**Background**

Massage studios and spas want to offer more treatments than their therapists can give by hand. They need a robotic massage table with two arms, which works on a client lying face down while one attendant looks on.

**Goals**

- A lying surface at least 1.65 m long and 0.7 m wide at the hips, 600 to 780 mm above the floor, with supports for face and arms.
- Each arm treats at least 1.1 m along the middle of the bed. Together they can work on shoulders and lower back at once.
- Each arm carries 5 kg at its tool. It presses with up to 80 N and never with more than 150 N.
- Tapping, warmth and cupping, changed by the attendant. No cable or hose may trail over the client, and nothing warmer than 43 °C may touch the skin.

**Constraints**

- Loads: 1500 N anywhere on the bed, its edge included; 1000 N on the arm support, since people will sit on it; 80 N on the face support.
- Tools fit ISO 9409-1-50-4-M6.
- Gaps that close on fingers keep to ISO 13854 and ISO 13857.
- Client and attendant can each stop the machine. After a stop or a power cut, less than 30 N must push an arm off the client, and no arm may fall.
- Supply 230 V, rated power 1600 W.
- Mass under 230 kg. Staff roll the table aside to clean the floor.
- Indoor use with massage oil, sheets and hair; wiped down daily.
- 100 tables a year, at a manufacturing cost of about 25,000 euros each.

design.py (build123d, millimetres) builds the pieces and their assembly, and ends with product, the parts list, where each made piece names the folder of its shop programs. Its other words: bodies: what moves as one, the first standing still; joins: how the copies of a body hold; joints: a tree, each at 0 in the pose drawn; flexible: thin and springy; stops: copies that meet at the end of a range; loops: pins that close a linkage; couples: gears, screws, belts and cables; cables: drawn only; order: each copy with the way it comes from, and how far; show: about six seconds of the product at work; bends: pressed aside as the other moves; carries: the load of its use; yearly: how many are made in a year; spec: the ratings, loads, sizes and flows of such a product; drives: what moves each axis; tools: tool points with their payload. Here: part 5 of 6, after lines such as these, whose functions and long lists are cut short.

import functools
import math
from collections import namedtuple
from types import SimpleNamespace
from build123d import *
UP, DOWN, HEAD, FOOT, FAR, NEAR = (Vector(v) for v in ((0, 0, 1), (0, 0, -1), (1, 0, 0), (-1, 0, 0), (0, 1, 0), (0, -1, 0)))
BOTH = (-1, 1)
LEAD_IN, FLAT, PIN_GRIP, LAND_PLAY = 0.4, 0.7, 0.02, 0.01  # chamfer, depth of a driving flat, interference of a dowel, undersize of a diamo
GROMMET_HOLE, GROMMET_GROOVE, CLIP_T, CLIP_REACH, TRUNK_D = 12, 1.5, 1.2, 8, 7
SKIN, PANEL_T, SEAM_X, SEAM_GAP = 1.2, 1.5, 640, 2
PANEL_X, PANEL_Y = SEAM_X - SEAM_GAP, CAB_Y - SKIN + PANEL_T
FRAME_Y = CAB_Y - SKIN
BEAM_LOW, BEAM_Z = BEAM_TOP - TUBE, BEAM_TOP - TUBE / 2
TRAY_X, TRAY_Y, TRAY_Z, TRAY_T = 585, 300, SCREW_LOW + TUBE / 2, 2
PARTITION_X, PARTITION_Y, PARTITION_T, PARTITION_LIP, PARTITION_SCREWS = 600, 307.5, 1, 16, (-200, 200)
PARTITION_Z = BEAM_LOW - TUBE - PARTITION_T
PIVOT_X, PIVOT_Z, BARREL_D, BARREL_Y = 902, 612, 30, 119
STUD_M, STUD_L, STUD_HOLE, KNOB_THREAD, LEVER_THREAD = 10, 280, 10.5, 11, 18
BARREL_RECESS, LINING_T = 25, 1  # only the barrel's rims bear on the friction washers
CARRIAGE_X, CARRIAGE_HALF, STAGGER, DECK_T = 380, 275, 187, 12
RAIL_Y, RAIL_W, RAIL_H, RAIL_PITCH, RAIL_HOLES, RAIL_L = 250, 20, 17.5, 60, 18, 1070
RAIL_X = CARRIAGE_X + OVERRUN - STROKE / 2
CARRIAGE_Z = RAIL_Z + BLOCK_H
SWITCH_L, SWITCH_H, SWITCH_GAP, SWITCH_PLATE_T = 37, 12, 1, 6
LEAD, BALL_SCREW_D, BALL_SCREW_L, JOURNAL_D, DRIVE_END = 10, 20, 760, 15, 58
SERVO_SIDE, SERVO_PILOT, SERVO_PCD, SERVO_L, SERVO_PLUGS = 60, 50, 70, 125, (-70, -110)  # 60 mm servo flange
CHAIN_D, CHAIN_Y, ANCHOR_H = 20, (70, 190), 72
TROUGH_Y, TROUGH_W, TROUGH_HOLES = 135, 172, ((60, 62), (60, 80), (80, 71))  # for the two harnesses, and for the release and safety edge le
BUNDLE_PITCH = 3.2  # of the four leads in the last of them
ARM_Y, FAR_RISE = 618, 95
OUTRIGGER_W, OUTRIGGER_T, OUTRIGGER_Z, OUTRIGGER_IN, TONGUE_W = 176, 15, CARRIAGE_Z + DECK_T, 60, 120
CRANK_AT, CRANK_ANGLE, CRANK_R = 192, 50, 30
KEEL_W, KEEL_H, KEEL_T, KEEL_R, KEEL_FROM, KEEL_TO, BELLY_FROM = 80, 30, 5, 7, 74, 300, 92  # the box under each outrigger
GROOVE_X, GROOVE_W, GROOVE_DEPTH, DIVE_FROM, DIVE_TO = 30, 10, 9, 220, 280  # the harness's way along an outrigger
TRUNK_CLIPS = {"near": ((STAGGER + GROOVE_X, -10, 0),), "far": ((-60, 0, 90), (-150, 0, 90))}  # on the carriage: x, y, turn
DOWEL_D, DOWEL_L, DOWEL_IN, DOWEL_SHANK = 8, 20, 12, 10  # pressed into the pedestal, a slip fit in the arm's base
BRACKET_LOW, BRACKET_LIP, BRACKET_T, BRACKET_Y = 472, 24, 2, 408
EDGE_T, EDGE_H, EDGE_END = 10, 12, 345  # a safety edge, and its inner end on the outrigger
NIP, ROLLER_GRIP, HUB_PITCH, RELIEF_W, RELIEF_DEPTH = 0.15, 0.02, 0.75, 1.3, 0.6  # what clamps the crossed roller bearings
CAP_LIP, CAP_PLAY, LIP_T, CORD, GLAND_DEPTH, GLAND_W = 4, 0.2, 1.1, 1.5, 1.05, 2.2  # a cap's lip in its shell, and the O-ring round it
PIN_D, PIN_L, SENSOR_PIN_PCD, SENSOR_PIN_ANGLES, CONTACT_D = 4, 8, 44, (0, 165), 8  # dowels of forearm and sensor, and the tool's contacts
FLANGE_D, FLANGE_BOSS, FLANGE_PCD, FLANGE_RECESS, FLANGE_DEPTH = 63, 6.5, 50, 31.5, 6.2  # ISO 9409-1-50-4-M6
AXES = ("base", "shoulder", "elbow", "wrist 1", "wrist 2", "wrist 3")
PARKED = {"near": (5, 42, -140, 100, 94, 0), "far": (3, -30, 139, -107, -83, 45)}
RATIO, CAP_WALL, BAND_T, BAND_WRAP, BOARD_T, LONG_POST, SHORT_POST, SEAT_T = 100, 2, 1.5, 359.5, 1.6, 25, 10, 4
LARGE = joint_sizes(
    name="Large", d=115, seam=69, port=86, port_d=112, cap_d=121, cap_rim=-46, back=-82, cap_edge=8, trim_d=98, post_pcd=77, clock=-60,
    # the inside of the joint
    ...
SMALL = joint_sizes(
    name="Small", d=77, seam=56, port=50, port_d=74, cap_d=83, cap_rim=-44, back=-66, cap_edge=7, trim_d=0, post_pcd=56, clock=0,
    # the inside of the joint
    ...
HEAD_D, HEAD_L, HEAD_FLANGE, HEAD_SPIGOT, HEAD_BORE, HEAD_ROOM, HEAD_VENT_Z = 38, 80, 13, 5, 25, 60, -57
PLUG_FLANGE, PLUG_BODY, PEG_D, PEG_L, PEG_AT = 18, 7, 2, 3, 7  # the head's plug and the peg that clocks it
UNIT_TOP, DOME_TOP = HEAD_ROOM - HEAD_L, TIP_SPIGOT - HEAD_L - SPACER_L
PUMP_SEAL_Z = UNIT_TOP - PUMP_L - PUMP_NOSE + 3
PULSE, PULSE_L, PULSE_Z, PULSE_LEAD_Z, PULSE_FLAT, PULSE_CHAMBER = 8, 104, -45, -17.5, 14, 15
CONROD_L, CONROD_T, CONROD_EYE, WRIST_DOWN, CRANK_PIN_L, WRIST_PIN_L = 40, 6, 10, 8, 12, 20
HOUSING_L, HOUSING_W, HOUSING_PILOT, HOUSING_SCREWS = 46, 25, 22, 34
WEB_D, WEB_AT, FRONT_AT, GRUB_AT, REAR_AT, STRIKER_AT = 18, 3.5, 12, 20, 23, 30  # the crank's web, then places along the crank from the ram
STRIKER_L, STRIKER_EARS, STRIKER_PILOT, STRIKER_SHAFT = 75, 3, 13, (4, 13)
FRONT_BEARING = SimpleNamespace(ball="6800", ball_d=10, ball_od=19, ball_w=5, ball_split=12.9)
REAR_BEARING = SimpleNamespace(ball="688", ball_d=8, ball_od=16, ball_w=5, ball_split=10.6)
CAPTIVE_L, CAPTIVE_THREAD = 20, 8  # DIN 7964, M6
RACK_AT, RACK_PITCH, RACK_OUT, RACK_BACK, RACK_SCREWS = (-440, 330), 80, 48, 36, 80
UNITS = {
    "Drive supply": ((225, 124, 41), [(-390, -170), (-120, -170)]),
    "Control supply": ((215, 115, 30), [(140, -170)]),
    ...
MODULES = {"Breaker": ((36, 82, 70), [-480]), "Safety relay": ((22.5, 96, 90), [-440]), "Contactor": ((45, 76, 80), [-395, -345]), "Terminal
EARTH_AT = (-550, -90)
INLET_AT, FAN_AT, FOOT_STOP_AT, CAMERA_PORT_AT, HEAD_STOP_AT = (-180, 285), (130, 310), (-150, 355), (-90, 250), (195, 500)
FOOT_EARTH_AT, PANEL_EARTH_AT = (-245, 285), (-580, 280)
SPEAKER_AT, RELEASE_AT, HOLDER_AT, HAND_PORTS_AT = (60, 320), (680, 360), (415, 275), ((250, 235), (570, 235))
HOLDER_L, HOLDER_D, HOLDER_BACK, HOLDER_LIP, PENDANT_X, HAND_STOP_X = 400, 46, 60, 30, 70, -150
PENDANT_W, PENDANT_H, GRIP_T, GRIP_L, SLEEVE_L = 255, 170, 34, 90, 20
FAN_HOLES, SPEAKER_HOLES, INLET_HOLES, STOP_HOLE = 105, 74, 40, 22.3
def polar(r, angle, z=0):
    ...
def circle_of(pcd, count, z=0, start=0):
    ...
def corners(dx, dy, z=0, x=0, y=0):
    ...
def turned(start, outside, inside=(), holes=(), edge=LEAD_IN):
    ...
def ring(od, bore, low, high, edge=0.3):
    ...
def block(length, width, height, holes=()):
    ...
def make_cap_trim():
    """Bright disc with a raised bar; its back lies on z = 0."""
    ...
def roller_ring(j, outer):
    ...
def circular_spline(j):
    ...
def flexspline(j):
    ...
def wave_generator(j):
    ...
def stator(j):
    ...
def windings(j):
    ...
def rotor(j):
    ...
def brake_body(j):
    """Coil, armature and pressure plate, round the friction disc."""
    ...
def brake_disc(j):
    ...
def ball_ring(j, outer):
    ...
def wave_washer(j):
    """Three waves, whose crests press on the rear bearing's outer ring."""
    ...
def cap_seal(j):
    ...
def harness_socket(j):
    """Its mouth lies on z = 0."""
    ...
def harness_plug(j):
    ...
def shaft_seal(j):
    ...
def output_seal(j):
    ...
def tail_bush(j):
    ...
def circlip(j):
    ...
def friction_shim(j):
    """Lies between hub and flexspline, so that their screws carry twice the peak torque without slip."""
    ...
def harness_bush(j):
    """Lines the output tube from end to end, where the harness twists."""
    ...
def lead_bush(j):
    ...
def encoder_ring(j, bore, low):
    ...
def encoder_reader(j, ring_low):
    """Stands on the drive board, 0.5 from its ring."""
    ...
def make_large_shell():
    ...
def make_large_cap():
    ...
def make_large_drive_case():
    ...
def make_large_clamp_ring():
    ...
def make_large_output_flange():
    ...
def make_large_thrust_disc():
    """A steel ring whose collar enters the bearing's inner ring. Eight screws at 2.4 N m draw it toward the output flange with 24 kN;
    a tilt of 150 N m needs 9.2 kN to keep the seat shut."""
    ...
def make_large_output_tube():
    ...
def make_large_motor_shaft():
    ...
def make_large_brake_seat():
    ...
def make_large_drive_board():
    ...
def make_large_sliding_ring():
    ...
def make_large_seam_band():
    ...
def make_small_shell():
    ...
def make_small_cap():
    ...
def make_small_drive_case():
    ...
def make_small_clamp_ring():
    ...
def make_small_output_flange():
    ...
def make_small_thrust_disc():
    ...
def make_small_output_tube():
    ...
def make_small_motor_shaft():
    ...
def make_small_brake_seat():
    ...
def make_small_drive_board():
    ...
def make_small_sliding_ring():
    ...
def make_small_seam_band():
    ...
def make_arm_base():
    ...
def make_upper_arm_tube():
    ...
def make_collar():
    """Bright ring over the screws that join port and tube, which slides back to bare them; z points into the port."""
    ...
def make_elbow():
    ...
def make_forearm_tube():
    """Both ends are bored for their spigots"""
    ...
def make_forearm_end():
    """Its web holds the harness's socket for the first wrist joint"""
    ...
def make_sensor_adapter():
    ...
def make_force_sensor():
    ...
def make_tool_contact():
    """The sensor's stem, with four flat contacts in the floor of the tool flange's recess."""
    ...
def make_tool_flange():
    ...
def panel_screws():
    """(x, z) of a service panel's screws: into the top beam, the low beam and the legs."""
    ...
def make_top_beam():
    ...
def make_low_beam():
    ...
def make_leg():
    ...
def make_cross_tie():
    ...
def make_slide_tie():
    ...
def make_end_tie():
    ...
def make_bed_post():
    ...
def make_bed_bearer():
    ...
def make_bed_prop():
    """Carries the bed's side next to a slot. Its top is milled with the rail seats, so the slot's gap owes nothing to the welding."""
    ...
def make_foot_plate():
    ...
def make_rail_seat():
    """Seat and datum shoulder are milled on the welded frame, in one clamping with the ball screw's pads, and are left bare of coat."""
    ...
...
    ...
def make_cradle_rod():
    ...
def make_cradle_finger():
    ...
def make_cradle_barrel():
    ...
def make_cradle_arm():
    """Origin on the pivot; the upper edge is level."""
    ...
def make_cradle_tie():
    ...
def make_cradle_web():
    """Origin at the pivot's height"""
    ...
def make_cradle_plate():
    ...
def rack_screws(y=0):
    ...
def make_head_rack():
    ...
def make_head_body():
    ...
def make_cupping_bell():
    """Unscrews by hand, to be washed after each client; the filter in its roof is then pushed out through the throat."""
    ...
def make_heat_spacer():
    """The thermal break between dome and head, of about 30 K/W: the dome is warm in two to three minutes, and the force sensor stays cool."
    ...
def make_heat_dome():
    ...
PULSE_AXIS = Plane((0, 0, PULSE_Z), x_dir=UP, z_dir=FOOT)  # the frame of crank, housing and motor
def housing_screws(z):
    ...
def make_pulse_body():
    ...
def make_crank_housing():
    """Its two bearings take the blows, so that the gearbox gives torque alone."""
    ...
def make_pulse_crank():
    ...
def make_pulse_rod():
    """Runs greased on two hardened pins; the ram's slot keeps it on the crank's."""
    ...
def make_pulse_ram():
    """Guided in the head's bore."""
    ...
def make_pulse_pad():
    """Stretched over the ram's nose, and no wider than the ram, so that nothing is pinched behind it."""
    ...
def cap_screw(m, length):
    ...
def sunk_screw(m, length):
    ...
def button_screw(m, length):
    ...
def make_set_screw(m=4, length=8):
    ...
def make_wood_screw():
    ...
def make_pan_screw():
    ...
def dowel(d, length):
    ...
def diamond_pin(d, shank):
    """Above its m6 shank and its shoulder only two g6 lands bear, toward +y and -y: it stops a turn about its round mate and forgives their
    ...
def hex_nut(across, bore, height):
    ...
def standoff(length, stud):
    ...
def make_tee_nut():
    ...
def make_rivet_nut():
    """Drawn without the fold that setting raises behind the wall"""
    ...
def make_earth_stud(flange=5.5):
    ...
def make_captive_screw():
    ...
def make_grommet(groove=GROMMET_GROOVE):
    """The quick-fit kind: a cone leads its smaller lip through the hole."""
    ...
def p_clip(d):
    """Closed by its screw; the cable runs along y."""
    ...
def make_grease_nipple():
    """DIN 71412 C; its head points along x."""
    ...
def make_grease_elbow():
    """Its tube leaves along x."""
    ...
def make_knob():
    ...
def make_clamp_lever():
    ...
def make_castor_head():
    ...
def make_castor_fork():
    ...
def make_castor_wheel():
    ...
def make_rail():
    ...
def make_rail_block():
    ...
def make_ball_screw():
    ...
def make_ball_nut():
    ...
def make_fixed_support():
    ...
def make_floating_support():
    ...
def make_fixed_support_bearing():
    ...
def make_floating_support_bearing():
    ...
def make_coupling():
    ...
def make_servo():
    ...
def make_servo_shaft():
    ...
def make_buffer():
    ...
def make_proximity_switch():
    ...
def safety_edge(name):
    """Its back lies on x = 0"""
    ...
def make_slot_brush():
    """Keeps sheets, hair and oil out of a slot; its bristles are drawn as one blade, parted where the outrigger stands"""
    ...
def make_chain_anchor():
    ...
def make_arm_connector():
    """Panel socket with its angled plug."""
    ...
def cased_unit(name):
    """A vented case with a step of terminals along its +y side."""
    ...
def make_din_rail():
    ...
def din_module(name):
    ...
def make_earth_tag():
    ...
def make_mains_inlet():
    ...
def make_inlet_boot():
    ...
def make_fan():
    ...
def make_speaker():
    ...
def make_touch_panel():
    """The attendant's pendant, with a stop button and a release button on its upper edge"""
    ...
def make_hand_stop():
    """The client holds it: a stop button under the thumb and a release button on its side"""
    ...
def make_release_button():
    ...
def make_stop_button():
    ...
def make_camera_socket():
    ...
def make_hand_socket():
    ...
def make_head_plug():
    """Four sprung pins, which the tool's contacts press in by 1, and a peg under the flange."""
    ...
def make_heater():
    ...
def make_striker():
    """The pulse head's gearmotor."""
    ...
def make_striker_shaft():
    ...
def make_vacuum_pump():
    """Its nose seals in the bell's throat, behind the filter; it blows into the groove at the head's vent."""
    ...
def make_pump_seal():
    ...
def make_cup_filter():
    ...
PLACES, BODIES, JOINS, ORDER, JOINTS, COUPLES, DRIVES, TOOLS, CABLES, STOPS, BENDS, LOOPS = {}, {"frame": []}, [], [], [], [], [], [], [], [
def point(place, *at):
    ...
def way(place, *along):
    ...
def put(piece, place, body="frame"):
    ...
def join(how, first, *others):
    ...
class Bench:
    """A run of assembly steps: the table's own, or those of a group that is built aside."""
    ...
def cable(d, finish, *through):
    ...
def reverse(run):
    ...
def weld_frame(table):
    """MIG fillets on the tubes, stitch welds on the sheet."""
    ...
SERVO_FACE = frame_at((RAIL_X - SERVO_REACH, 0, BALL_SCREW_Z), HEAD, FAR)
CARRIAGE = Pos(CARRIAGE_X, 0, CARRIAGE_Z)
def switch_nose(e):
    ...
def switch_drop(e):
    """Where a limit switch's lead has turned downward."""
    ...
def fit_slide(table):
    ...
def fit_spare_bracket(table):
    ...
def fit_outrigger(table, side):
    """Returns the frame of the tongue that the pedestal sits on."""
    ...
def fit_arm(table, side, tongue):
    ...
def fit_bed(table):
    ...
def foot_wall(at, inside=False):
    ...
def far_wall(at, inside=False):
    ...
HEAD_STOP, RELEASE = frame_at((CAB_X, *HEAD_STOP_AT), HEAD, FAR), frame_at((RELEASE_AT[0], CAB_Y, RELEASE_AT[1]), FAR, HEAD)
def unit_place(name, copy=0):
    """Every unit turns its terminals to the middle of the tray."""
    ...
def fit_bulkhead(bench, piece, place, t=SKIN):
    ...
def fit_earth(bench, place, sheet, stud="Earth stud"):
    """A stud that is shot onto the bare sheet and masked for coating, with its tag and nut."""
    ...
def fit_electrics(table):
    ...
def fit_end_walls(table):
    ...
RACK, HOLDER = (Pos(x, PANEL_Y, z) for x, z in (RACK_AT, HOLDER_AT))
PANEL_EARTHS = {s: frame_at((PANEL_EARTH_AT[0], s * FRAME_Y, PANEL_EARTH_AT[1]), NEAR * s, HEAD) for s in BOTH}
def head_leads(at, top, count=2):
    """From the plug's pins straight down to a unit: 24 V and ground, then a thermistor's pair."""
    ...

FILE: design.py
def fit_pulse(head, at):
    """A gearmotor of 0.4 N m, 0.6 at peak, turns a crank of radius 4 ten times a second: at mid-stroke, where it is weakest, the ram pushes with over 90 N."""
    axis = at * PULSE_AXIS.location
    big_end, small_end = (axis * Pos(PULSE / 2 - down, 0, 0) for down in (0, CONROD_L))
    piston = Bench("pulse ram")
    ram = piston.fit(put("Pulse ram", at, "ram"))
    piston.fit(put("Pulse rod", big_end * Pos(0, 0, -CONROD_T / 2), "pulse rod"), UP, 20)
    join("press", ram, piston.fit(put("Wrist pin", small_end * Pos(0, 0, -WRIST_PIN_L / 2), "ram"), HEAD, 30), piston.fit(put("Pulse pad", at, "ram"), DOWN))
    head.take(piston, DOWN, 80)

    spindle, outer_rings = Bench("pulse crank"), []
    crank = spindle.fit(put("Pulse crank", axis, "pulse crank"))
    join("press", crank, spindle.fit(put("Crank pin", big_end * Pos(0, 0, -CONROD_T / 2), "pulse crank"), HEAD, 20))
    for piece, z in (("Front crank bearing", FRONT_AT), ("Rear crank bearing", REAR_AT)):
        inner, outer = spindle.fit([put(piece + " inner", axis * Pos(0, 0, z), "pulse crank"), put(piece + " outer", axis * Pos(0, 0, z))], FOOT, 25)
        join("press", inner, crank)
        outer_rings.append(outer)
    drive = Bench("pulse drive")
    join("glue", drive.fit(put("Crank housing", axis)), outer_rings[0])  # retaining compound makes the front bearing the fixed one
    drive.take(spindle, HEAD, 30)
    motor = drive.fit([put("Striker", axis), put("Striker shaft", axis * Rot(0, 0, -90), "pulse crank")], FOOT, 25)
    drive.screw("Crank set screw", [(STRIKER_SHAFT[0] / 2 - FLAT + 4, 0, GRUB_AT)], HEAD, "pulse crank", axis)
    head.take(drive, FOOT, 40)
    head.screw("Screw M4x25", housing_screws(STRIKER_AT + STRIKER_EARS), UP, place=axis, travel=100)
    for s, finish in zip(BOTH, ("red plastic", "black plastic")):  # they are potted in the body's wall
        spots = (((s * CONTACT_D / 4, 0, HEAD_SPIGOT - PLUG_BODY), DOWN), ((1, 0.7 * s, PULSE_LEAD_Z + 5), DOWN), ((-CONTACT_D / 2, 0.7 * s, PULSE_LEAD_Z), FOOT),
                 ((-STRIKER_AT - 20, 0.7 * s, PULSE_LEAD_Z), FOOT), ((-STRIKER_AT - 35, 0.7 * s, PULSE_Z + HOUSING_W / 2 - 0.3), DOWN))
        cable(1.2, finish, *[("frame", point(at, spot), along) for spot, along in spots])
    JOINTS.append({"name": "pulse crank", "type": "hinge", "on": "frame", "moves": "pulse crank", "at": point(axis, 0, 0, GRUB_AT), "axis": HEAD})
    JOINTS.append({"name": "pulse rod", "type": "hinge", "on": "pulse crank", "moves": "pulse rod", "at": big_end.position, "axis": HEAD})
    JOINTS.append({"name": "pulse", "type": "slide", "on": "frame", "moves": "ram", "at": small_end.position, "axis": DOWN, "range": [0, PULSE]})
    LOOPS.append({"between": ["pulse rod", "ram"], "at": small_end.position, "axis": HEAD})
    DRIVES.append({"joint": "pulse crank", "by": motor, "rated": 0.4, "peak": 0.6, "speed": 3600})


def fit_heat(head, at):
    tip = Bench("heat dome")
    join("glue", tip.fit(put("Heat dome", at)), tip.fit(put("Heater", at), UP), tip.fit(put("Heat spacer", at), UP))
    head.take(tip, DOWN)
    head.screw("Set screw", [(0, -HEAD_D / 2, HEAD_VENT_Z)], NEAR, place=at)
    head_leads(at, DOME_TOP, 4)


def fit_cup(head, at):
    pump, cup = Bench("pump"), Bench("cup")
    pump.fit(put("Vacuum pump", at))
    pump.fit(put("Pump seal", at * Pos(0, 0, PUMP_SEAL_Z)), DOWN, 10)
    head.take(pump, DOWN, 70)
    head.screw("Set screw", [(0, -HEAD_D / 2, HEAD_VENT_Z)], NEAR, place=at)
    join("press", cup.fit(put("Cupping bell", at)), cup.fit(put("Cup filter", at), DOWN))
    head.take(cup, DOWN, 20)
    head_leads(at, UNIT_TOP)


def stow_heads(table):
    """Each head carries its own unit, and takes its current from the tool's contacts."""
    for k, (piece, fit_unit) in enumerate((("Pulse body", fit_pulse), ("Head body", fit_heat), ("Head body", fit_cup))):
        head, at = Bench(f"head {k + 1}"), RACK * Pos((k - 1) * RACK_PITCH, RACK_OUT, BRACKET_T + HEAD_FLANGE)
        body = head.fit(put(piece, at))
        head.screw("Captive screw", circle_of(FLANGE_PCD, 4, CAPTIVE_THREAD - HEAD_FLANGE - CAPTIVE_L, 45), DOWN, place=at)
        join("press", body, head.fit(put("Head dowel", at * Pos(0, FLANGE_PCD / 2, -8)), UP, 20))
        fit_unit(head, at)
        join("glue", body, head.fit(put("Head plug", at * Pos(0, 0, HEAD_SPIGOT)), UP, 20))
        table.take(head, path=[UP * 120, FAR * 200])
        join("rests", body, "Head rack-1")


def stow_hand_units(table):
    """Their leads are coiled and pull out to 3 m, but are drawn plain"""
    for e, piece, x, length, port in zip(BOTH, ("Hand stop", "Touch panel"), (HAND_STOP_X, PENDANT_X), (GRIP_L, PENDANT_W), HAND_PORTS_AT):
        at = HOLDER * Pos(x, HOLDER_D / 2, BRACKET_T)
        join("rests", table.fit(put(piece, at), path=[UP * 35, FAR * 200]), "Pendant holder-1")
        sleeve, plug = point(at, e * (length / 2 + SLEEVE_L), 0, GRIP_T / 2), point(far_wall(port), 0, 0, 12)
        loop = (sleeve.Z - plug.Z) / 2
        spots = ((sleeve, HEAD * e), (sleeve + Vector(e * loop, 8, -loop), DOWN), (Vector(sleeve.X, plug.Y + 25, plug.Z), FOOT * e), (plug + Vector(25 * e, 25), FOOT * e), (plug, NEAR))
        cable(5, "grey plastic", *[("frame", spot, along) for spot, along in spots])


def fit_panels(table):
    panel = Bench("control panel")
    sheet = panel.fit(put("Control panel", Pos(0, PANEL_Y, 0) * Rot(90, 0, 0)))
    fit_earth(panel, PANEL_EARTHS[1], sheet, "Panel earth stud")
    panel.fit(put("Speaker", far_wall(SPEAKER_AT, True)), NEAR)
    panel.screw("Button screw M4x8", corners(SPEAKER_HOLES, SPEAKER_HOLES), UP, place=far_wall(SPEAKER_AT))
    for at in HAND_PORTS_AT:
        fit_bulkhead(panel, "Hand socket", far_wall(at), PANEL_T)
    for piece, place, screws in (("Head rack", RACK, rack_screws), ("Pendant holder", HOLDER, holder_screws)):
        panel.fit(put(piece, place), FAR)
        panel.screw("Button screw M4x8", screws(BRACKET_T), FAR, place=place)
        panel.screw("Nut M4", screws(-PANEL_T), NEAR, place=place)
    table.take(panel, path=[FAR * 3, DOWN * 15, FAR * 450])
    panel = Bench("service panel")
    fit_earth(panel, PANEL_EARTHS[-1], panel.fit(put("Service panel", Pos(0, -FRAME_Y, 0) * Rot(90, 0, 0))), "Panel earth stud")
    table.take(panel, path=[NEAR * 3, DOWN * 45, NEAR * 450])
    for s in BOTH:
        table.screw("Button screw M4x12", [(x, s * PANEL_Y, z) for row in panel_screws() for x, z in row], FAR * s)


def terminal(name, along, copy=0):
    """A terminal of a cased unit, or of a module on the rail (along is then a pair: -1 or 1 for its side, and a shift along the rail)."""
    if name in UNITS:
        _, width, height = UNITS[name][0]
        return point(unit_place(name, copy), along, width / 2 - 8, height - 10), UP
    (width, length, height), places = MODULES[name]
    side, shift = along
    return Vector(places[copy] + shift, side * (length / 2 - 8), TRAY_Z + TRAY_T + height - 14), UP


def lead(d, finish, start, end, level):
    """A wire inside the cabinet, from terminal to terminal by way of a level run."""
    (a, out), (b, back), r = start, end, 3.5 * d
    first, last = (Vector(p.X, p.Y, level) + (w * 2 * r if not w.Z else Vector()) for p, w in (start, end))
    along = (last - first).normalized()
    reach = min(2 * r, (last - first).length / 2.2)

    def leg(p, w, corner, ahead):
        rise = [("frame", corner - w * reach, w)] if (corner - p).dot(w) > reach + 3 else []
        return [("frame", p, w), *rise, ("frame", corner + ahead * reach, ahead)]
    cable(d, finish, *leg(a, out, first, along), *reverse(leg(b, back, last, -along)))


def wire_cabinet(tongues):
    floor, mains, power, signal, earth = TRAY_Z + TRAY_T, "grey plastic", "red plastic", "blue plastic", "green plastic"

    def behind(place, depth, shift=0):
        return point(place, shift, 0, -depth), way(place, DOWN)

    def front(place, *at):
        return point(place, *at), way(place, UP)

    def pair(start, end, level):
        for finish, shift in ((power, Vector()), ("black plastic", Vector(3, 3))):
            lead(2.2, finish, *[(at + shift - out * shift.dot(out), out) for at, out in (start, end)], level + shift.X)

    tag = Vector(EARTH_AT[0] + 12, EARTH_AT[1], floor + 1), UP
    shell = foot_wall(FOOT_EARTH_AT, True)
    lead(6, mains, behind(foot_wall(INLET_AT), 28, -5), terminal("Breaker", (-1, 0)), INLET_AT[1])
    lead(3, earth, behind(foot_wall(INLET_AT), 28, 6), front(shell, 12, 0, 2), INLET_AT[1])
    lead(3, earth, front(shell, 17, 0, 2), tag, INLET_AT[1] - 8)
    for s in BOTH:
        lead(3, earth, terminal("Terminal block", (s, -33)), front(PANEL_EARTHS[s], 14, 0, 2), PANEL_EARTH_AT[1])
    lead(3, earth, (tag[0] + HEAD * 5, UP), terminal("Terminal block", (-1, -30)), 302)
    lead(6, mains, terminal("Breaker", (1, 0)), terminal("Terminal block", (1, -26)), 322)
    for k, (name, copy) in enumerate((("Drive supply", 0), ("Drive supply", 1), ("Control supply", 0), ("Slide supply", 0))):
        lead(6, mains, terminal("Terminal block", (-1, -22 + 8 * k)), terminal(name, -70, copy), 262 + 8 * k)
    for k, (supply, load, copy, along) in enumerate((("Drive supply", "Arm controller", 0, 60), ("Drive supply", "Arm controller", 1, 60), ("Slide supply", "Slide drive", 0, -40))):
        pole = 10 * k - 16
        lead(6, power, terminal(supply, 0, copy), terminal("Contactor", (-1, pole)), 298 + 8 * k)
        lead(6, power, terminal("Contactor", (1, pole)), terminal("Contactor", (-1, pole), 1), 296)
        lead(6, power, terminal("Contactor", (1, pole), 1), terminal(load, along, copy), 290 + 8 * k)
    for k in (0, 1):
        lead(4, signal, terminal("Host computer", 90 - 20 * k), terminal("Arm controller", 0, k), 268 + 6 * k)
        lead(3, signal, terminal("Safety relay", (1, 4 + 4 * k)), terminal("Contactor", (1, 15), k), 308 + 4 * k)
        lead(3, signal, terminal("Safety relay", (1, -4 * k)), terminal("Arm controller", 30, k), 318 + 4 * k)
        lead(4, power, terminal("Control supply", 20 + 15 * k), terminal("Arm controller", -30, k), 280 + 6 * k)
        port = far_wall(HAND_PORTS_AT[k])
        lead(4, signal, behind(port, 26, -6), terminal("Safety relay", (-1, -4 * k)), 346 + 4 * k)
        lead(3, signal, behind(port, 26), terminal("Release pack", 10 + 10 * k), 292 + 4 * k)
    lead(4, signal, terminal("Host computer", 50), terminal("Slide drive", -20), 314)
    lead(5, power, terminal("Control supply", 0), terminal("Terminal block", (-1, 10)), 294)
    lead(5, power, terminal("Control supply", 60), terminal("Host computer", 30), 270)
    lead(4, power, terminal("Control supply", 80), terminal("Release pack", -10), 262)
    pair(terminal("Terminal block", (-1, 18)), terminal("Safety relay", (-1, 7)), 316)
    pair(terminal("Terminal block", (1, 18)), front(foot_wall(FAN_AT, True), 0, 0, 25), 330)
    lead(4, signal, behind(foot_wall(FOOT_STOP_AT), 47), terminal("Safety relay", (-1, -8)), 375)
    lead(4, signal, behind(RELEASE, 47), terminal("Release pack", 40), RELEASE_AT[1])
    lead(3, signal, behind(far_wall(HAND_PORTS_AT[1]), 26, 6), terminal("Host computer", -60), 286)
    pair(front(far_wall(SPEAKER_AT, True), 0, 0, 42), terminal("Host computer", -10), SPEAKER_AT[1])
    lead(4, signal, behind(foot_wall(CAMERA_PORT_AT), 26), terminal("Host computer", -30), 256)
    lead(3, signal, terminal("Safety relay", (-1, 4)), terminal("Host computer", 108), 322)
    for d, z, along in zip((7, 5), SERVO_PLUGS, (10, 30)):
        lead(d, "orange plastic", terminal("Slide drive", along), (point(SERVO_FACE, 0, -SERVO_SIDE / 2 - 12, z), DOWN), 330)
    tail, _ = behind(HEAD_STOP, 47)
    over_tie = [("frame", tail, FOOT), ("frame", tail + FOOT * 40, FOOT), ("frame", tail + Vector(-55, 0, -15), DOWN)]
    drops = [(3, [("frame", switch_nose(e) + NEAR * (e * SWITCH_L), NEAR * e), ("frame", switch_drop(e), DOWN)], terminal("Slide drive", x)[0]) for e, x in zip(BOTH, (-5, 54))]
    for k, (d, start, end) in enumerate(drops + [(4, over_tie, terminal("Safety relay", (1, -8))[0])]):
        level = 358 + 5 * k
        drop = Vector(*partition_ways()[k - 3], level)
        along = Vector(end.X - drop.X, end.Y - drop.Y).normalized()
        cable(d, signal, *start, ("frame", (drop.X, drop.Y, PARTITION_Z + 8), DOWN), ("frame", drop + UP * 15, DOWN), ("frame", drop + along * 15, along),
              ("frame", Vector(end.X, end.Y, level) - along * 15, along), ("frame", (end.X, end.Y, level - 15), DOWN), ("frame", end, DOWN))

    chain_z, loop, turn = CARRIAGE_Z - ANCHOR_H + CHAIN_D / 2, (CHAIN_Y[1] - CHAIN_Y[0]) / 2, RAIL_X - 55
    for k, (x, y) in enumerate(TROUGH_HOLES[:2]):
        start, hole = terminal("Arm controller", -60, k)[0], Vector(RAIL_X + x, y, BEAM_LOW)
        middle = Vector((start.X + hole.X) / 2, (start.Y + y) / 2, 308)
        cable(TRUNK_D, "black rubber", ("frame", start, UP), ("frame", middle, middle - start), ("frame", (hole.X, y, PARTITION_Z - 8), UP), ("frame", hole + UP * 6, UP),
              ("frame", (RAIL_X + 25, y, BEAM_LOW + 41), FOOT))
        start, hole = terminal("Release pack", 10 * k - 40)[0], Vector(TROUGH_HOLES[2]) + Vector(RAIL_X + BUNDLE_PITCH / 2, (k - 0.5) * BUNDLE_PITCH, BEAM_LOW)
        middle = Vector((start.X + hole.X) / 2, (start.Y + hole.Y) / 2, 334)
        cable(3, "yellow plastic", ("frame", start, UP), ("frame", middle, middle - start), ("frame", (hole.X, hole.Y, PARTITION_Z - 8), UP), ("frame", hole + UP * 6, UP),
              ("frame", (RAIL_X + 25, y, BEAM_LOW + 58), FOOT))
        # four cores take this outrigger's two safety edge loops from the chain plug to the safety relay
        start, hole, level = terminal("Safety relay", (-1, 4 * k))[0] + NEAR * 4, hole + FOOT * BUNDLE_PITCH, 338 - 4 * k
        first, last = (Vector(p.X, p.Y, level) for p in (start, hole))
        along = (last - first).normalized()
        cable(3, signal, ("frame", start, UP), ("frame", first + DOWN * 15, UP), ("frame", first + along * 15, along), ("frame", last - along * 15, along), ("frame", last + UP * 15, UP),
              ("frame", hole + UP * 6, UP), ("frame", (RAIL_X + 25, y, BEAM_LOW + 51), FOOT))
    # the drag chain, whose loop rolls along the trough at half the carriage's speed, is drawn as one sleeve round both harnesses
    for d, finish, z in [(CHAIN_D, "black plastic", chain_z)] + [(TRUNK_D, "black rubber", chain_z + 4 * s) for s in BOTH]:
        cable(d, finish, ("frame", (RAIL_X - 25, CHAIN_Y[0], z), FOOT), ("frame", (turn, CHAIN_Y[0], z), FOOT), ("frame", (turn - loop, CHAIN_Y[0] + loop, z), FAR),
              ("frame", (turn, CHAIN_Y[1], z), HEAD), ("carriage", (CARRIAGE_X - 25, CHAIN_Y[1], z), HEAD))

    def run(place, *spots):
        return [("carriage", point(place, at), way(place, along)) for at, along in spots]

    low, sunk, under, climb = DECK_T + CLIP_T + TRUNK_D / 2, OUTRIGGER_T - GROOVE_DEPTH + TRUNK_D / 2, -12, polar(1, CRANK_ANGLE)
    near, far = ([((x, y, low), along) for x, y, _ in TRUNK_CLIPS[side]] for side, along in (("near", NEAR), ("far", FOOT)))
    groove, slope = STAGGER + GROOVE_X, (-0.15, -climb.X, climb.Y)
    on_deck = {"near": [((25, CHAIN_Y[1] + 6, -30), HEAD), ((groove - 50, CHAIN_Y[1], -25), HEAD), ((groove, 120, -10), (0, -1, 0.4)), ((groove, 30, low), NEAR), *near],
               "far": [((25, CHAIN_Y[1] - 6, -45), HEAD), ((120, 130, -20), (0, -1, 0.5)), ((115, 55, low), (-0.3, -1, 0)), ((60, 0, low), FOOT), *far, ((30 - groove, 0, low), FOOT), ((-groove, 30, low + 2), FAR)]}
    in_keel = {"near": [((0, BELLY_FROM, under), NEAR)],
               "far": [((20, CRANK_AT - 27, 5), slope), ((5, CRANK_AT - 77, 65), slope), ((0, KEEL_FROM, FAR_RISE + under), NEAR)]}
    for side, rise in (("near", 0), ("far", FAR_RISE)):
        plate = tongues[side] * Pos(0, 0, -rise)
        cable(TRUNK_D, "black rubber", *run(CARRIAGE, *on_deck[side]),
              *run(plate, ((GROOVE_X, OUTRIGGER_L, sunk), NEAR), ((GROOVE_X, DIVE_TO + 3, sunk), NEAR), ((GROOVE_X, (DIVE_FROM + DIVE_TO) / 2, -1), (0, -1, -0.6)),
                   ((GROOVE_X - 3, DIVE_FROM - 15, under), (-0.1, -1, 0)), *in_keel[side], ((0, 42, rise + under), NEAR)))
        for e in BOTH:  # each safety edge's pair joins the harness's sleeve
            x, y, over = e * (OUTRIGGER_W + EDGE_T) / 2, EDGE_END, OUTRIGGER_T + 1.5
            cable(2, "black rubber", *run(plate, ((x, y, OUTRIGGER_T / 2), FAR), ((x, y + 22, over), FAR), ((x - 12 * e, y + 34, over), FOOT * e),
                                          ((GROOVE_X + 14 * e, y + 34, over), FOOT * e), ((GROOVE_X + e, y + 48, over), FAR), ((GROOVE_X + e, y + 70, sunk + TRUNK_D / 2), FAR)))


def lay_out():
    table = Bench()
    weld_frame(table)
    fit_slide(table)
    fit_end_walls(table)
    fit_spare_bracket(table)
    tongues = {side: fit_outrigger(table, side) for side in PARKED}
    fit_electrics(table)
    fit_bed(table)
    for side, tongue in tongues.items():
        fit_arm(table, side, tongue)
    fit_panels(table)
    stow_heads(table)
    stow_hand_units(table)
    wire_cabinet(tongues)


lay_out()


def copies(piece, shape):
    return [place * shape for place in PLACES[piece]]


if __name__ == "__main__":
    assembly = Compound(children=[
        *copies("Top beam", make_top_beam()),  # Top beam
        *copies("End tie", make_end_tie()),  # End tie
        *copies("Leg", make_leg()),  # Leg
        *copies("Foot plate", make_foot_plate()),  # Foot plate
        *copies("Low beam", make_low_beam()),  # Low beam
        *copies("Cross tie", make_cross_tie()),  # Cross tie
        *copies("End plate", make_end_plate()),  # End plate
        *copies("Slide tie", make_slide_tie()),  # Slide tie
        *copies("Support pad", make_support_pad()),  # Support pad
        *copies("Motor plate", make_motor_plate()),  # Motor plate
        *copies("Chain trough", make_chain_trough()),  # Chain trough
        *copies("Bracket seat", make_bracket_seat()),  # Bracket seat
        *copies("Rail seat", make_rail_seat()),  # Rail seat
        *copies("Strip lug", make_strip_lug()),  # Strip lug
        *copies("Sill", make_sill()),  # Sill
        *copies("Bed prop", make_bed_prop()),  # Bed prop
        *copies("Bed post", make_bed_post()),  # Bed post
        *copies("Bed bearer", make_bed_bearer()),  # Bed bearer
        *copies("Head shell", make_head_shell()),  # Head shell
        *copies("Foot shell", make_foot_shell()),  # Foot shell
        *copies("Hanger plate", make_hanger_plate()),  # Hanger plate
        *copies("Hanger post", make_hanger_post()),  # Hanger post
        *copies("Shelf beam", make_shelf_beam()),  # Shelf beam
        *copies("Shelf arm", make_shelf_arm()),  # Shelf arm
        *copies("Shelf leg", make_shelf_leg()),  # Shelf leg
        *copies("Shelf foot", make_shelf_foot()),  # Shelf foot
        *copies("Rivet nut", make_rivet_nut()),  # Rivet nut
        *copies("Castor head", make_castor_head()),  # Castor head
        *copies("Castor fork", make_castor_fork()),  # Castor fork
        *copies("Castor wheel", make_castor_wheel()),  # Castor wheel
        *copies("Ball screw", make_ball_screw()),  # Ball screw
        *copies("Ball nut", make_ball_nut()),  # Ball nut
        *copies("Nut bracket", make_nut_bracket()),  # Nut bracket
        *copies("Screw M6x20", cap_screw(6, 20)),  # Screw M6x20
        *copies("Fixed support", make_fixed_support()),  # Fixed support
        *copies("Fixed support bearing", make_fixed_support_bearing()),  # Fixed support bearing
        *copies("Floating support", make_floating_support()),  # Floating support
        *copies("Floating support bearing", make_floating_support_bearing()),  # Floating support bearing
        *copies("Lock nut", hex_nut(22, JOURNAL_D, 8)),  # Lock nut
        *copies("Coupling", make_coupling()),  # Coupling
        *copies("Set screw", make_set_screw()),  # Set screw
        *copies("Screw M6x40", cap_screw(6, 40)),  # Screw M6x40
        *copies("Servo", make_servo()),  # Servo
        *copies("Servo shaft", make_servo_shaft()),  # Servo shaft
        *copies("Screw M5x16", cap_screw(5, 16)),  # Screw M5x16
        *copies("Coupling guard", make_coupling_guard()),  # Coupling guard
        *copies("Button screw M4x8", button_screw(4, 8)),  # Button screw M4x8
        *copies("Chain anchor", make_chain_anchor()),  # Chain anchor
        *copies("Button screw M4x10", button_screw(4, 10)),  # Button screw M4x10
        *copies("Grommet", make_grommet()),  # Grommet
        *copies("Rail", make_rail()),  # Rail
        *copies("Rail block", make_rail_block()),  # Rail block
        *copies("Grease nipple", make_grease_nipple()),  # Grease nipple
        *copies("Grease elbow", make_grease_elbow()),  # Grease elbow
        *copies("Stop block", make_stop_block()),  # Stop block
        *copies("Buffer", make_buffer()),  # Buffer
        *copies("Switch plate", make_switch_plate()),  # Switch plate
        *copies("Screw M4x12", cap_screw(4, 12)),  # Screw M4x12
        *copies("Proximity switch", make_proximity_switch()),  # Proximity switch
        *copies("Switch nut", hex_nut(13, 8, 4)),  # Switch nut
        *copies("Screw M5x50", cap_screw(5, 50)),  # Screw M5x50
        *copies("Carriage", make_carriage()),  # Carriage
        *copies("Cable clip", p_clip(TRUNK_D)),  # Cable clip
        *copies("Screw M5x12", cap_screw(5, 12)),  # Screw M5x12
        *copies("Screw M6x25", cap_screw(6, 25)),  # Screw M6x25
        *copies("Screw M4x20", cap_screw(4, 20)),  # Screw M4x20
        *copies("Top strip", make_top_strip()),  # Top strip
        *copies("Partition", make_partition()),  # Partition
        *copies("Partition grommet", make_grommet(PARTITION_T)),  # Partition grommet
        *copies("Electrics tray", make_electrics_tray()),  # Electrics tray
        *copies("DIN rail", make_din_rail()),  # DIN rail
        *copies("Earth tag", make_earth_tag()),  # Earth tag
        *copies("Breaker", din_module("Breaker")),  # Breaker
        *copies("Safety relay", din_module("Safety relay")),  # Safety relay
        *copies("Contactor", din_module("Contactor")),  # Contactor
        *copies("Terminal block", din_module("Terminal block")),  # Terminal block
        *copies("Nut M4", hex_nut(7, 4, 3.2)),  # Nut M4

        *copies("Drive supply", cased_unit("Drive supply")),  # Drive supply
        *copies("Button screw M4x6", button_screw(4, 6)),  # Button screw M4x6
        *copies("Control supply", cased_unit("Control supply")),  # Control supply
        *copies("Slide supply", cased_unit("Slide supply")),  # Slide supply
        *copies("Release pack", cased_unit("Release pack")),  # Release pack
        *copies("Slide drive", cased_unit("Slide drive")),  # Slide drive
        *copies("Arm controller", cased_unit("Arm controller")),  # Arm controller
        *copies("Host computer", cased_unit("Host computer")),  # Host computer
        *copies("Button screw M4x12", button_screw(4, 12)),  # Button screw M4x12
        *copies("Mains inlet", make_mains_inlet()),  # Mains inlet
        *copies("Screw M3x12", cap_screw(3, 12)),  # Screw M3x12
        *copies("Nut M3", hex_nut(5.5, 3, 2.4)),  # Nut M3
        *copies("Inlet boot", make_inlet_boot()),  # Inlet boot
        *copies("Earth stud", make_earth_stud()),  # Earth stud
        *copies("Fan", make_fan()),  # Fan
        *copies("Stop button", make_stop_button()),  # Stop button
        *copies("Panel nut", hex_nut(27, 22, 5)),  # Panel nut
        *copies("Camera socket", make_camera_socket()),  # Camera socket
        *copies("Release button", make_release_button()),  # Release button
        *copies("Spare arm", make_spare_arm()),  # Spare arm
        *copies("Screw M8x25", cap_screw(8, 25)),  # Screw M8x25
        *copies("Spare tray", make_spare_tray()),  # Spare tray
        *copies("Button screw M6x12", button_screw(6, 12)),  # Button screw M6x12
        *copies("Near outrigger", make_near_outrigger()),  # Near outrigger
        *copies("Near keel", make_near_keel()),  # Near keel
        *copies("Safety edge", safety_edge("Safety edge")),  # Safety edge
        *copies("Far safety edge", safety_edge("Far safety edge")),  # Far safety edge
        *copies("Short safety edge", safety_edge("Short safety edge")),  # Short safety edge
        *copies("Screw M8x30", cap_screw(8, 30)),  # Screw M8x30
        *copies("Arm connector", make_arm_connector()),  # Arm connector
        *copies("Pedestal", make_pedestal()),  # Pedestal
        *copies("Pedestal lid", make_pedestal_lid()),  # Pedestal lid
        *copies("Base dowel", dowel(DOWEL_D, DOWEL_L)),  # Base dowel
        *copies("Base diamond pin", diamond_pin(DOWEL_D, DOWEL_SHANK)),  # Base diamond pin
        *copies("Outrigger tray", make_outrigger_tray()),  # Outrigger tray
        *copies("Cable duct", make_cable_duct()),  # Cable duct
        *copies("Far outrigger", make_far_outrigger()),  # Far outrigger
        *copies("Keel cheek", make_keel_cheek()),  # Keel cheek
        *copies("Keel belly", make_keel_belly()),  # Keel belly
        *copies("Bed board", make_bed_board()),  # Bed board
        *copies("Bed rib", make_bed_rib()),  # Bed rib
        *copies("Near bed rail", make_near_bed_rail()),  # Near bed rail
        *copies("Far bed rail", make_far_bed_rail()),  # Far bed rail
        *copies("Bed deck", make_bed_deck()),  # Bed deck
        *copies("Tee nut", make_tee_nut()),  # Tee nut
        *copies("Socket block", make_socket_block()),  # Socket block
        *copies("Board washer", ring(12, 6.4, 0, 1.6, edge=0)),  # Board washer
        *copies("Button screw M6x30", button_screw(6, 30)),  # Button screw M6x30
        *copies("Bed foam", make_bed_foam()),  # Bed foam
        *copies("Bed cover", make_bed_cover()),  # Bed cover
        *copies("Near slot guard", make_near_slot_guard()),  # Near slot guard
        *copies("Far slot guard", make_far_slot_guard()),  # Far slot guard
        *copies("Pan screw", make_pan_screw()),  # Pan screw
        *copies("Slot brush", make_slot_brush()),  # Slot brush
        *copies("Screw M6x16", cap_screw(6, 16)),  # Screw M6x16
        *copies("Shelf board", make_shelf_board()),  # Shelf board
        *copies("Shelf foam", make_shelf_foam()),  # Shelf foam
        *copies("Shelf cover", make_shelf_cover()),  # Shelf cover
        *copies("Wood screw", make_wood_screw()),  # Wood screw
        *copies("Cradle barrel", make_cradle_barrel()),  # Cradle barrel
        *copies("Cradle rod", make_cradle_rod()),  # Cradle rod
        *copies("Cradle finger", make_cradle_finger()),  # Cradle finger
        *copies("Cradle plate", make_cradle_plate()),  # Cradle plate
        *copies("Cradle arm", make_cradle_arm()),  # Cradle arm
        *copies("Cradle web", make_cradle_web()),  # Cradle web
        *copies("Cradle tie", make_cradle_tie()),  # Cradle tie
        *copies("Button screw M6x16", button_screw(6, 16)),  # Button screw M6x16
        *copies("Friction washer", ring(BARREL_D + 2, STUD_HOLE, 0, LINING_T, edge=0)),  # Friction washer
        *copies("Clamp stud", turned(-STUD_L, [(STUD_M, 0)], edge=0.6)),  # Clamp stud
        *copies("Knob", make_knob()),  # Knob
        *copies("Lever washer", ring(20, STUD_HOLE, 0, 2, edge=0)),  # Lever washer
        *copies("Clamp lever", make_clamp_lever()),  # Clamp lever
        *copies("Rod washer", ring(30, 17, 0, 3, edge=0)),  # Rod washer
        *copies("Screw M6x35", cap_screw(6, 35)),  # Screw M6x35
        *copies("Face cushion", make_face_cushion()),  # Face cushion
        *copies("Pillow", make_pillow()),  # Pillow
        *copies("Large motor shaft", make_large_motor_shaft()),  # Large motor shaft
        *copies("Large rotor", rotor(LARGE)),  # Large rotor
        *copies("Large tail bush", tail_bush(LARGE)),  # Large tail bush
        *copies("Large motor bearing inner", ball_ring(LARGE, False)),  # Large motor bearing inner
        *copies("Large motor bearing outer", ball_ring(LARGE, True)),  # Large motor bearing outer
        *copies("Large clamp ring", make_large_clamp_ring()),  # Large clamp ring
        *copies("Large output seal", output_seal(LARGE)),  # Large output seal
        *copies("Large output flange", make_large_output_flange()),  # Large output flange
        *copies("Large roller bearing inner", roller_ring(LARGE, False)),  # Large roller bearing inner
        *copies("Large roller bearing outer", roller_ring(LARGE, True)),  # Large roller bearing outer
        *copies("Large friction shim", friction_shim(LARGE)),  # Large friction shim
        *copies("Large thrust disc", make_large_thrust_disc()),  # Large thrust disc
        *copies("Large flexspline", flexspline(LARGE)),  # Large flexspline
        *copies("Large output tube", make_large_output_tube()),  # Large output tube
        *copies("Large harness bush", harness_bush(LARGE)),  # Large harness bush
        *copies("Large drive case", make_large_drive_case()),  # Large drive case
        *copies("Large shaft seal", shaft_seal(LARGE)),  # Large shaft seal
        *copies("Large stator", stator(LARGE)),  # Large stator
        *copies("Large windings", windings(LARGE)),  # Large windings
        *copies("Large wave washer", wave_washer(LARGE)),  # Large wave washer
        *copies("Large brake seat", make_large_brake_seat()),  # Large brake seat
        *copies("Large lead bush", lead_bush(LARGE)),  # Large lead bush
        *copies("Long standoff", standoff(LONG_POST, 10)),  # Long standoff
        *copies("Large circular spline", circular_spline(LARGE)),  # Large circular spline
        *copies("Screw M4x16", cap_screw(4, 16)),  # Screw M4x16
        *copies("Large wave generator", wave_generator(LARGE)),  # Large wave generator
        *copies("Large circlip", circlip(LARGE)),  # Large circlip
        *copies("Large brake", brake_body(LARGE)),  # Large brake
        *copies("Large brake disc", brake_disc(LARGE)),  # Large brake disc
        *copies("Screw M3x20", cap_screw(3, 20)),  # Screw M3x20
        *copies("Large motor encoder ring", encoder_ring(LARGE, LARGE.hub_d, LARGE.shaft_end)),  # Large motor encoder ring
        *copies("Large output encoder ring", encoder_ring(LARGE, LARGE.tube_d, LARGE.tube_end)),  # Large output encoder ring
        *copies("Large drive board", make_large_drive_board()),  # Large drive board
        *copies("Release link", block(3.2, 1.6, 0.6)),  # Release link
        *copies("Large motor encoder reader", encoder_reader(LARGE, LARGE.shaft_end)),  # Large motor encoder reader
        *copies("Large output encoder reader", encoder_reader(LARGE, LARGE.tube_end)),  # Large output encoder reader
        *copies("Large shell", make_large_shell()),  # Large shell
        *copies("Large harness socket", harness_socket(LARGE)),  # Large harness socket
        *copies("Large harness plug", harness_plug(LARGE)),  # Large harness plug
        *copies("Large cap seal", cap_seal(LARGE)),  # Large cap seal
        *copies("Screw M4x30", cap_screw(4, 30)),  # Screw M4x30
        *copies("Short standoff", standoff(SHORT_POST, 6)),  # Short standoff
        *copies("Large cap", make_large_cap()),  # Large cap
        *copies("Cap trim", make_cap_trim()),  # Cap trim
        *copies("Screw M3x6", cap_screw(3, 6)),  # Screw M3x6
        *copies("Large sliding ring", make_large_sliding_ring()),  # Large sliding ring
        *copies("Small motor shaft", make_small_motor_shaft()),  # Small motor shaft
        *copies("Small rotor", rotor(SMALL)),  # Small rotor
        *copies("Small tail bush", tail_bush(SMALL)),  # Small tail bush
        *copies("Small motor bearing inner", ball_ring(SMALL, False)),  # Small motor bearing inner
        *copies("Small motor bearing outer", ball_ring(SMALL, True)),  # Small motor bearing outer
        *copies("Small clamp ring", make_small_clamp_ring()),  # Small clamp ring
        *copies("Small output seal", output_seal(SMALL)),  # Small output seal
        *copies("Small output flange", make_small_output_flange()),  # Small output flange
        *copies("Small roller bearing inner", roller_ring(SMALL, False)),  # Small roller bearing inner
        *copies("Small roller bearing outer", roller_ring(SMALL, True)),  # Small roller bearing outer
        *copies("Small friction shim", friction_shim(SMALL)),  # Small friction shim
        *copies("Small thrust disc", make_small_thrust_disc()),  # Small thrust disc
        *copies("Small flexspline", flexspline(SMALL)),  # Small flexspline
        *copies("Small output tube", make_small_output_tube()),  # Small output tube
        *copies("Screw M3x16", cap_screw(3, 16)),  # Screw M3x16
        *copies("Small harness bush", harness_bush(SMALL)),  # Small harness bush
        *copies("Small drive case", make_small_drive_case()),  # Small drive case
        *copies("Small shaft seal", shaft_seal(SMALL)),  # Small shaft seal
        *copies("Small stator", stator(SMALL)),  # Small stator
        *copies("Small windings", windings(SMALL)),  # Small windings
        *copies("Small wave washer", wave_washer(SMALL)),  # Small wave washer
        *copies("Small brake seat", make_small_brake_seat()),  # Small brake seat
        *copies("Small lead bush", lead_bush(SMALL)),  # Small lead bush
        *copies("Small circular spline", circular_spline(SMALL)),  # Small circular spline
        *copies("Screw M3x10", cap_screw(3, 10)),  # Screw M3x10
        *copies("Small wave generator", wave_generator(SMALL)),  # Small wave generator
        *copies("Small circlip", circlip(SMALL)),  # Small circlip
        *copies("Small brake", brake_body(SMALL)),  # Small brake
        *copies("Small brake disc", brake_disc(SMALL)),  # Small brake disc
        *copies("Screw M2x16", cap_screw(2, 16)),  # Screw M2x16
        *copies("Small motor encoder ring", encoder_ring(SMALL, SMALL.hub_d, SMALL.shaft_end)),  # Small motor encoder ring
        *copies("Small output encoder ring", encoder_ring(SMALL, SMALL.tube_d, SMALL.tube_end)),  # Small output encoder ring
        *copies("Small drive board", make_small_drive_board()),  # Small drive board
        *copies("Small motor encoder reader", encoder_reader(SMALL, SMALL.shaft_end)),  # Small motor encoder reader
        *copies("Small output encoder reader", encoder_reader(SMALL, SMALL.tube_end)),  # Small output encoder reader
        *copies("Small shell", make_small_shell()),  # Small shell
        *copies("Small harness socket", harness_socket(SMALL)),  # Small harness socket
        *copies("Small harness plug", harness_plug(SMALL)),  # Small harness plug
        *copies("Small cap seal", cap_seal(SMALL)),  # Small cap seal
        *copies("Small cap", make_small_cap()),  # Small cap
        *copies("Small sliding ring", make_small_sliding_ring()),  # Small sliding ring
        *copies("Arm base", make_arm_base()),  # Arm base
        *copies("Screw M8x20", cap_screw(8, 20)),  # Screw M8x20
        *copies("Sunk screw M4x10", sunk_screw(4, 10)),  # Sunk screw M4x10
        *copies("Large seam band", make_large_seam_band()),  # Large seam band
        *copies("Upper arm tube", make_upper_arm_tube()),  # Upper arm tube
        *copies("Collar", make_collar()),  # Collar
        *copies("Elbow", make_elbow()),  # Elbow
        *copies("Forearm tube", make_forearm_tube()),  # Forearm tube
        *copies("Forearm end", make_forearm_end()),  # Forearm end
        *copies("Link dowel", dowel(PIN_D, PIN_L)),  # Link dowel
        *copies("Sensor diamond pin", diamond_pin(PIN_D, PIN_L / 2)),  # Sensor diamond pin
        *copies("Sunk screw M3x8", sunk_screw(3, 8)),  # Sunk screw M3x8
        *copies("Small seam band", make_small_seam_band()),  # Small seam band
        *copies("Sensor adapter", make_sensor_adapter()),  # Sensor adapter
        *copies("Force sensor", make_force_sensor()),  # Force sensor
        *copies("Tool contact", make_tool_contact()),  # Tool contact
        *copies("Tool flange", make_tool_flange()),  # Tool flange
        *copies("Sunk screw M4x12", sunk_screw(4, 12)),  # Sunk screw M4x12
        *copies("Control panel", make_control_panel()),  # Control panel
        *copies("Panel earth stud", make_earth_stud(11)),  # Panel earth stud
        *copies("Hand socket", make_hand_socket()),  # Hand socket
        *copies("Pendant holder", make_pendant_holder()),  # Pendant holder
        *copies("Hand stop", make_hand_stop()),  # Hand stop
        *copies("Touch panel", make_touch_panel()),  # Touch panel
        *copies("Speaker", make_speaker()),  # Speaker
        *copies("Head rack", make_head_rack()),  # Head rack
        *copies("Service panel", make_service_panel()),  # Service panel
        *copies("Head body", make_head_body()),  # Head body
        *copies("Captive screw", make_captive_screw()),  # Captive screw
        *copies("Head dowel", dowel(6, 12)),  # Head dowel
        *copies("Head plug", make_head_plug()),  # Head plug
        *copies("Pulse pad", make_pulse_pad()),  # Pulse pad
        *copies("Striker", make_striker()),  # Striker
        *copies("Striker shaft", make_striker_shaft()),  # Striker shaft
        *copies("Pulse body", make_pulse_body()),  # Pulse body
        *copies("Crank housing", make_crank_housing()),  # Crank housing
        *copies("Pulse crank", make_pulse_crank()),  # Pulse crank
        *copies("Pulse rod", make_pulse_rod()),  # Pulse rod
        *copies("Crank pin", dowel(PIN_D, CRANK_PIN_L)),  # Crank pin
        *copies("Wrist pin", dowel(PIN_D, WRIST_PIN_L)),  # Wrist pin
        *copies("Front crank bearing inner", ball_ring(FRONT_BEARING, False)),  # Front crank bearing inner
        *copies("Front crank bearing outer", ball_ring(FRONT_BEARING, True)),  # Front crank bearing outer
        *copies("Rear crank bearing inner", ball_ring(REAR_BEARING, False)),  # Rear crank bearing inner
        *copies("Rear crank bearing outer", ball_ring(REAR_BEARING, True)),  # Rear crank bearing outer
        *copies("Crank set screw", make_set_screw(3, 4)),  # Crank set screw
        *copies("Screw M4x25", cap_screw(4, 25)),  # Screw M4x25
        *copies("Pulse ram", make_pulse_ram()),  # Pulse ram
        *copies("Heat dome", make_heat_dome()),  # Heat dome
        *copies("Heat spacer", make_heat_spacer()),  # Heat spacer
        *copies("Heater", make_heater()),  # Heater
        *copies("Vacuum pump", make_vacuum_pump()),  # Vacuum pump
        *copies("Pump seal", make_pump_seal()),  # Pump seal
        *copies("Cup filter", make_cup_filter()),  # Cup filter
        *copies("Cupping bell", make_cupping_bell()),  # Cupping bell
    ])


# ---------------------------------------------------------------- product

WHITE, BRIGHT, DARK = "#f1f0ec gloss paint", "anodised aluminium", "dark grey paint"
AL, AL_STRONG, AL_SHEET, AL_CAST, STEEL, SHEET = "aluminium 6061-T6", "aluminium 7075-T6", "aluminium 5052-H32", "aluminium A356", "mild steel S235", "steel DC01"


def made(material, finish, *names, **words):
    return {name: {"folder": name.lower().replace(" ", "_"), "material": material, "finish": finish, **words} for name in names}


def bought(name, material, finish, grams, threads=()):
    return {"bought": name, "material": material, "finish": finish, "grams": grams, **({"threads": list(threads)} if threads else {})}


def female(holes):
    return [{"male": False, "d": h.thread, "pitch": h.pitch, "from": h.at, "to": h.at + h.along * h.thread_depth} for h in holes]


def axial(male, d, pitch, low, high):
    return [{"male": male, "d": d, "pitch": pitch, "from": [0, 0, low], "to": [0, 0, high]}]


def joint_pieces(j):
    gear = f"strain wave reducer, hollow cup component set {j.gear}, {RATIO} to 1, {j.rated} N m"
    motor = f"frameless torque motor {j.stator_d} x {j.stack}, bore {j.rotor_bore}, {j.motor_nm} N m, 48 V, {j.rpm} rpm, Hall sensors"
    roller = f"crossed roller bearing {j.roller_d} x {j.roller_od} x {j.roller_w}"
    brake = f"spring-applied brake {j.brake_nm} N m, 48 V 4 W, bore {j.hub_d}, {j.brake_d} x {j.brake_l}"
    connector = f"keyed snap-in connector pair {j.boss_bore} mm, {2 * j.bus_pins + 4} poles, 48 V {j.bus_amps} A"
    spring = f"wave spring washer for bearing {j.ball}, {j.ball_od - 0.4} x {j.spring_bore} x {j.spring_t}, free height {j.spring_free}, {j.spring_n} N"
    counting, absolute = (f"magnetic encoder ring and reader {j.ring_d}, {kind}" for kind in ("16384 steps", "absolute 19 bit"))
    pieces = {
        "circular spline": bought(gear, "cast iron", "grey steel", j.gear_grams[0]),
        "flexspline": bought(gear, "alloy steel", "bright steel", j.gear_grams[1]),
        "wave generator": bought(gear, "bearing steel", "bright steel", j.gear_grams[2]),
        "stator": bought(motor, "laminated silicon steel", "steel", j.motor_grams[0]),
        "windings": bought(motor, "copper, potted", "copper", j.motor_grams[1]),
        "rotor": bought(motor, "steel ring with neodymium magnets", "nickel", j.motor_grams[2]),
        "roller bearing outer": bought(roller, "bearing steel", "ground steel", j.roller_grams[0]),
        "roller bearing inner": bought(roller, "bearing steel", "ground steel", j.roller_grams[1]),
        "motor bearing outer": {"bought": f"BEARING {j.ball}"},
        "motor bearing inner": {"bought": f"BEARING {j.ball}"},
        "wave washer": {**bought(spring, "spring steel", "bright steel", j.spring_grams), "flexible": True},
        "cap seal": bought(f"O-ring {j.tail_bore - 1:.0f} x {CORD}, NBR, stretched on", "rubber NBR", "black rubber", 0.6),
        "harness socket": bought(connector, "pa6", "black plastic", 1 + j.bus_pins),
        "harness plug": bought(connector, "pa6", "black plastic", 1 + j.bus_pins),
        "brake": bought(brake, "steel", "blackened steel", j.brake_grams[0]),
        "brake disc": bought(brake, "steel", "grey steel", j.brake_grams[1]),
        "motor encoder ring": bought(counting, "steel", "blackened steel", 12),
        "motor encoder reader": bought(counting, "copper pins in epoxy", "black plastic", 2),
        "output encoder ring": bought(absolute, "steel", "blackened steel", 14),
        "output encoder reader": bought(absolute, "copper pins in epoxy", "black plastic", 2),
        "shaft seal": bought(f"rotary shaft seal {j.hub_d} x {j.seal_od} x {j.seal_w}, NBR", "rubber NBR", "black rubber", 2),
        "output seal": bought(f"rotary shaft seal {j.neck} x {j.lip_od} x {j.seal_w}, NBR", "rubber NBR", "black rubber", 6),
        "tail bush": bought(f"wrapped plain bush {j.tube_d} x {j.tube_d + 2} x 8, PTFE lined", "bronze", "bronze", 3),
        "circlip": {**bought(f"shaft circlip DIN 471 {j.nose_d} x {j.clip_t}, groove {j.groove_d} x {j.groove_w:.1f}", "spring steel", "blackened spring steel", j.clip_grams), "flexible": True},
        "friction shim": bought(f"diamond-coated friction shim for flexspline {j.gear}, friction 0.5", "steel", "nickel", j.shim_grams),
        "harness bush": bought(f"nylon tube {j.tube_bore} x {j.tube_bore - 1}, cut to length", "pa12", "white plastic", 2),
        "lead bush": bought(f"nylon tube {j.lead_hole} x {j.lead_hole - 1}, cut to length", "pa12", "white plastic", 0.05),
    }
    disc = ("alloy steel 42CrMo4", "blackened steel") if j.bolted else (AL_STRONG, "aluminium")
    own = ((AL_CAST, WHITE, ["shell"]), ("ABS", "#f1f0ec gloss plastic", ["cap"]), (AL, "aluminium", ["drive case", "clamp ring", "brake seat"]),
           (AL_STRONG, "aluminium", ["output flange"]), (*disc, ["thrust disc"]), ("steel C45", "blackened steel", ["motor shaft", "output tube"]), ("FR4", "green", ["drive board"]),
           ("acetal (POM)", "grey plastic", ["sliding ring"]), ("rubber EPDM", "#ecebe7 rubber", ["seam band"]))
    pieces = {f"{j.name} {name}": entry for name, entry in pieces.items()}
    for material, finish, names in own:
        pieces.update(made(material, finish, *[f"{j.name} {name}" for name in names]))
    if not j.bolted:
        for name, male in (("output flange", True), ("thrust disc", False)):
            pieces[f"{j.name} {name}"]["threads"] = axial(male, j.hub_m, HUB_PITCH, j.hub_face, j.roller_low)
    return pieces


def screw_pieces():
    kinds = {"Screw": ("ISO4762", "blackened steel"), "Sunk screw": ("ISO10642", "zinc steel"), "Button screw": ("ISO7380", "zinc steel")}
    found = [(name, *name.rpartition(" ")[::2]) for name in PLACES]
    return {name: {"bought": f"{kinds[kind][0]} {size}", "finish": kinds[kind][1]} for name, kind, size in found if kind in kinds}


def pose(near, far, slide):
    angles = {f"{side} {axis}": to - parked for side, q in (("near", near), ("far", far)) for axis, to, parked in zip(AXES, q, PARKED[side])}
    return {**angles, "slide": slide}


CASTOR = "heavy-duty swivel castor 75 x 45, stem M12 x 15, nylon wheel, total-lock brake, 300 kg"
GUIDE = f"profile rail and carriage 20, standard, {RAIL_L} long, 17.8 kN"
BALL_SCREW = f"ball screw and nut {BALL_SCREW_D} x {LEAD}, thread {BALL_SCREW_L} long"
SERVO = "servo motor 60 mm, 48 V 200 W, 0.64 N m, with brake and absolute encoder"
SENSOR = "six-axis force sensor 70 x 20, 400 N, 48 V, RS485, with a switched 24 V 2 A tool output and a thermistor input"
STRIKER = f"brushless DC motor {HOUSING_W} x {STRIKER_L} with planetary gear, driver and eared flange, 24 V 36 W, 600 rpm, 0.4 N m, current limit at 0.6 N m"

product = {
    "name": "Dual-arm robotic massage table",
    "yearly": 100,
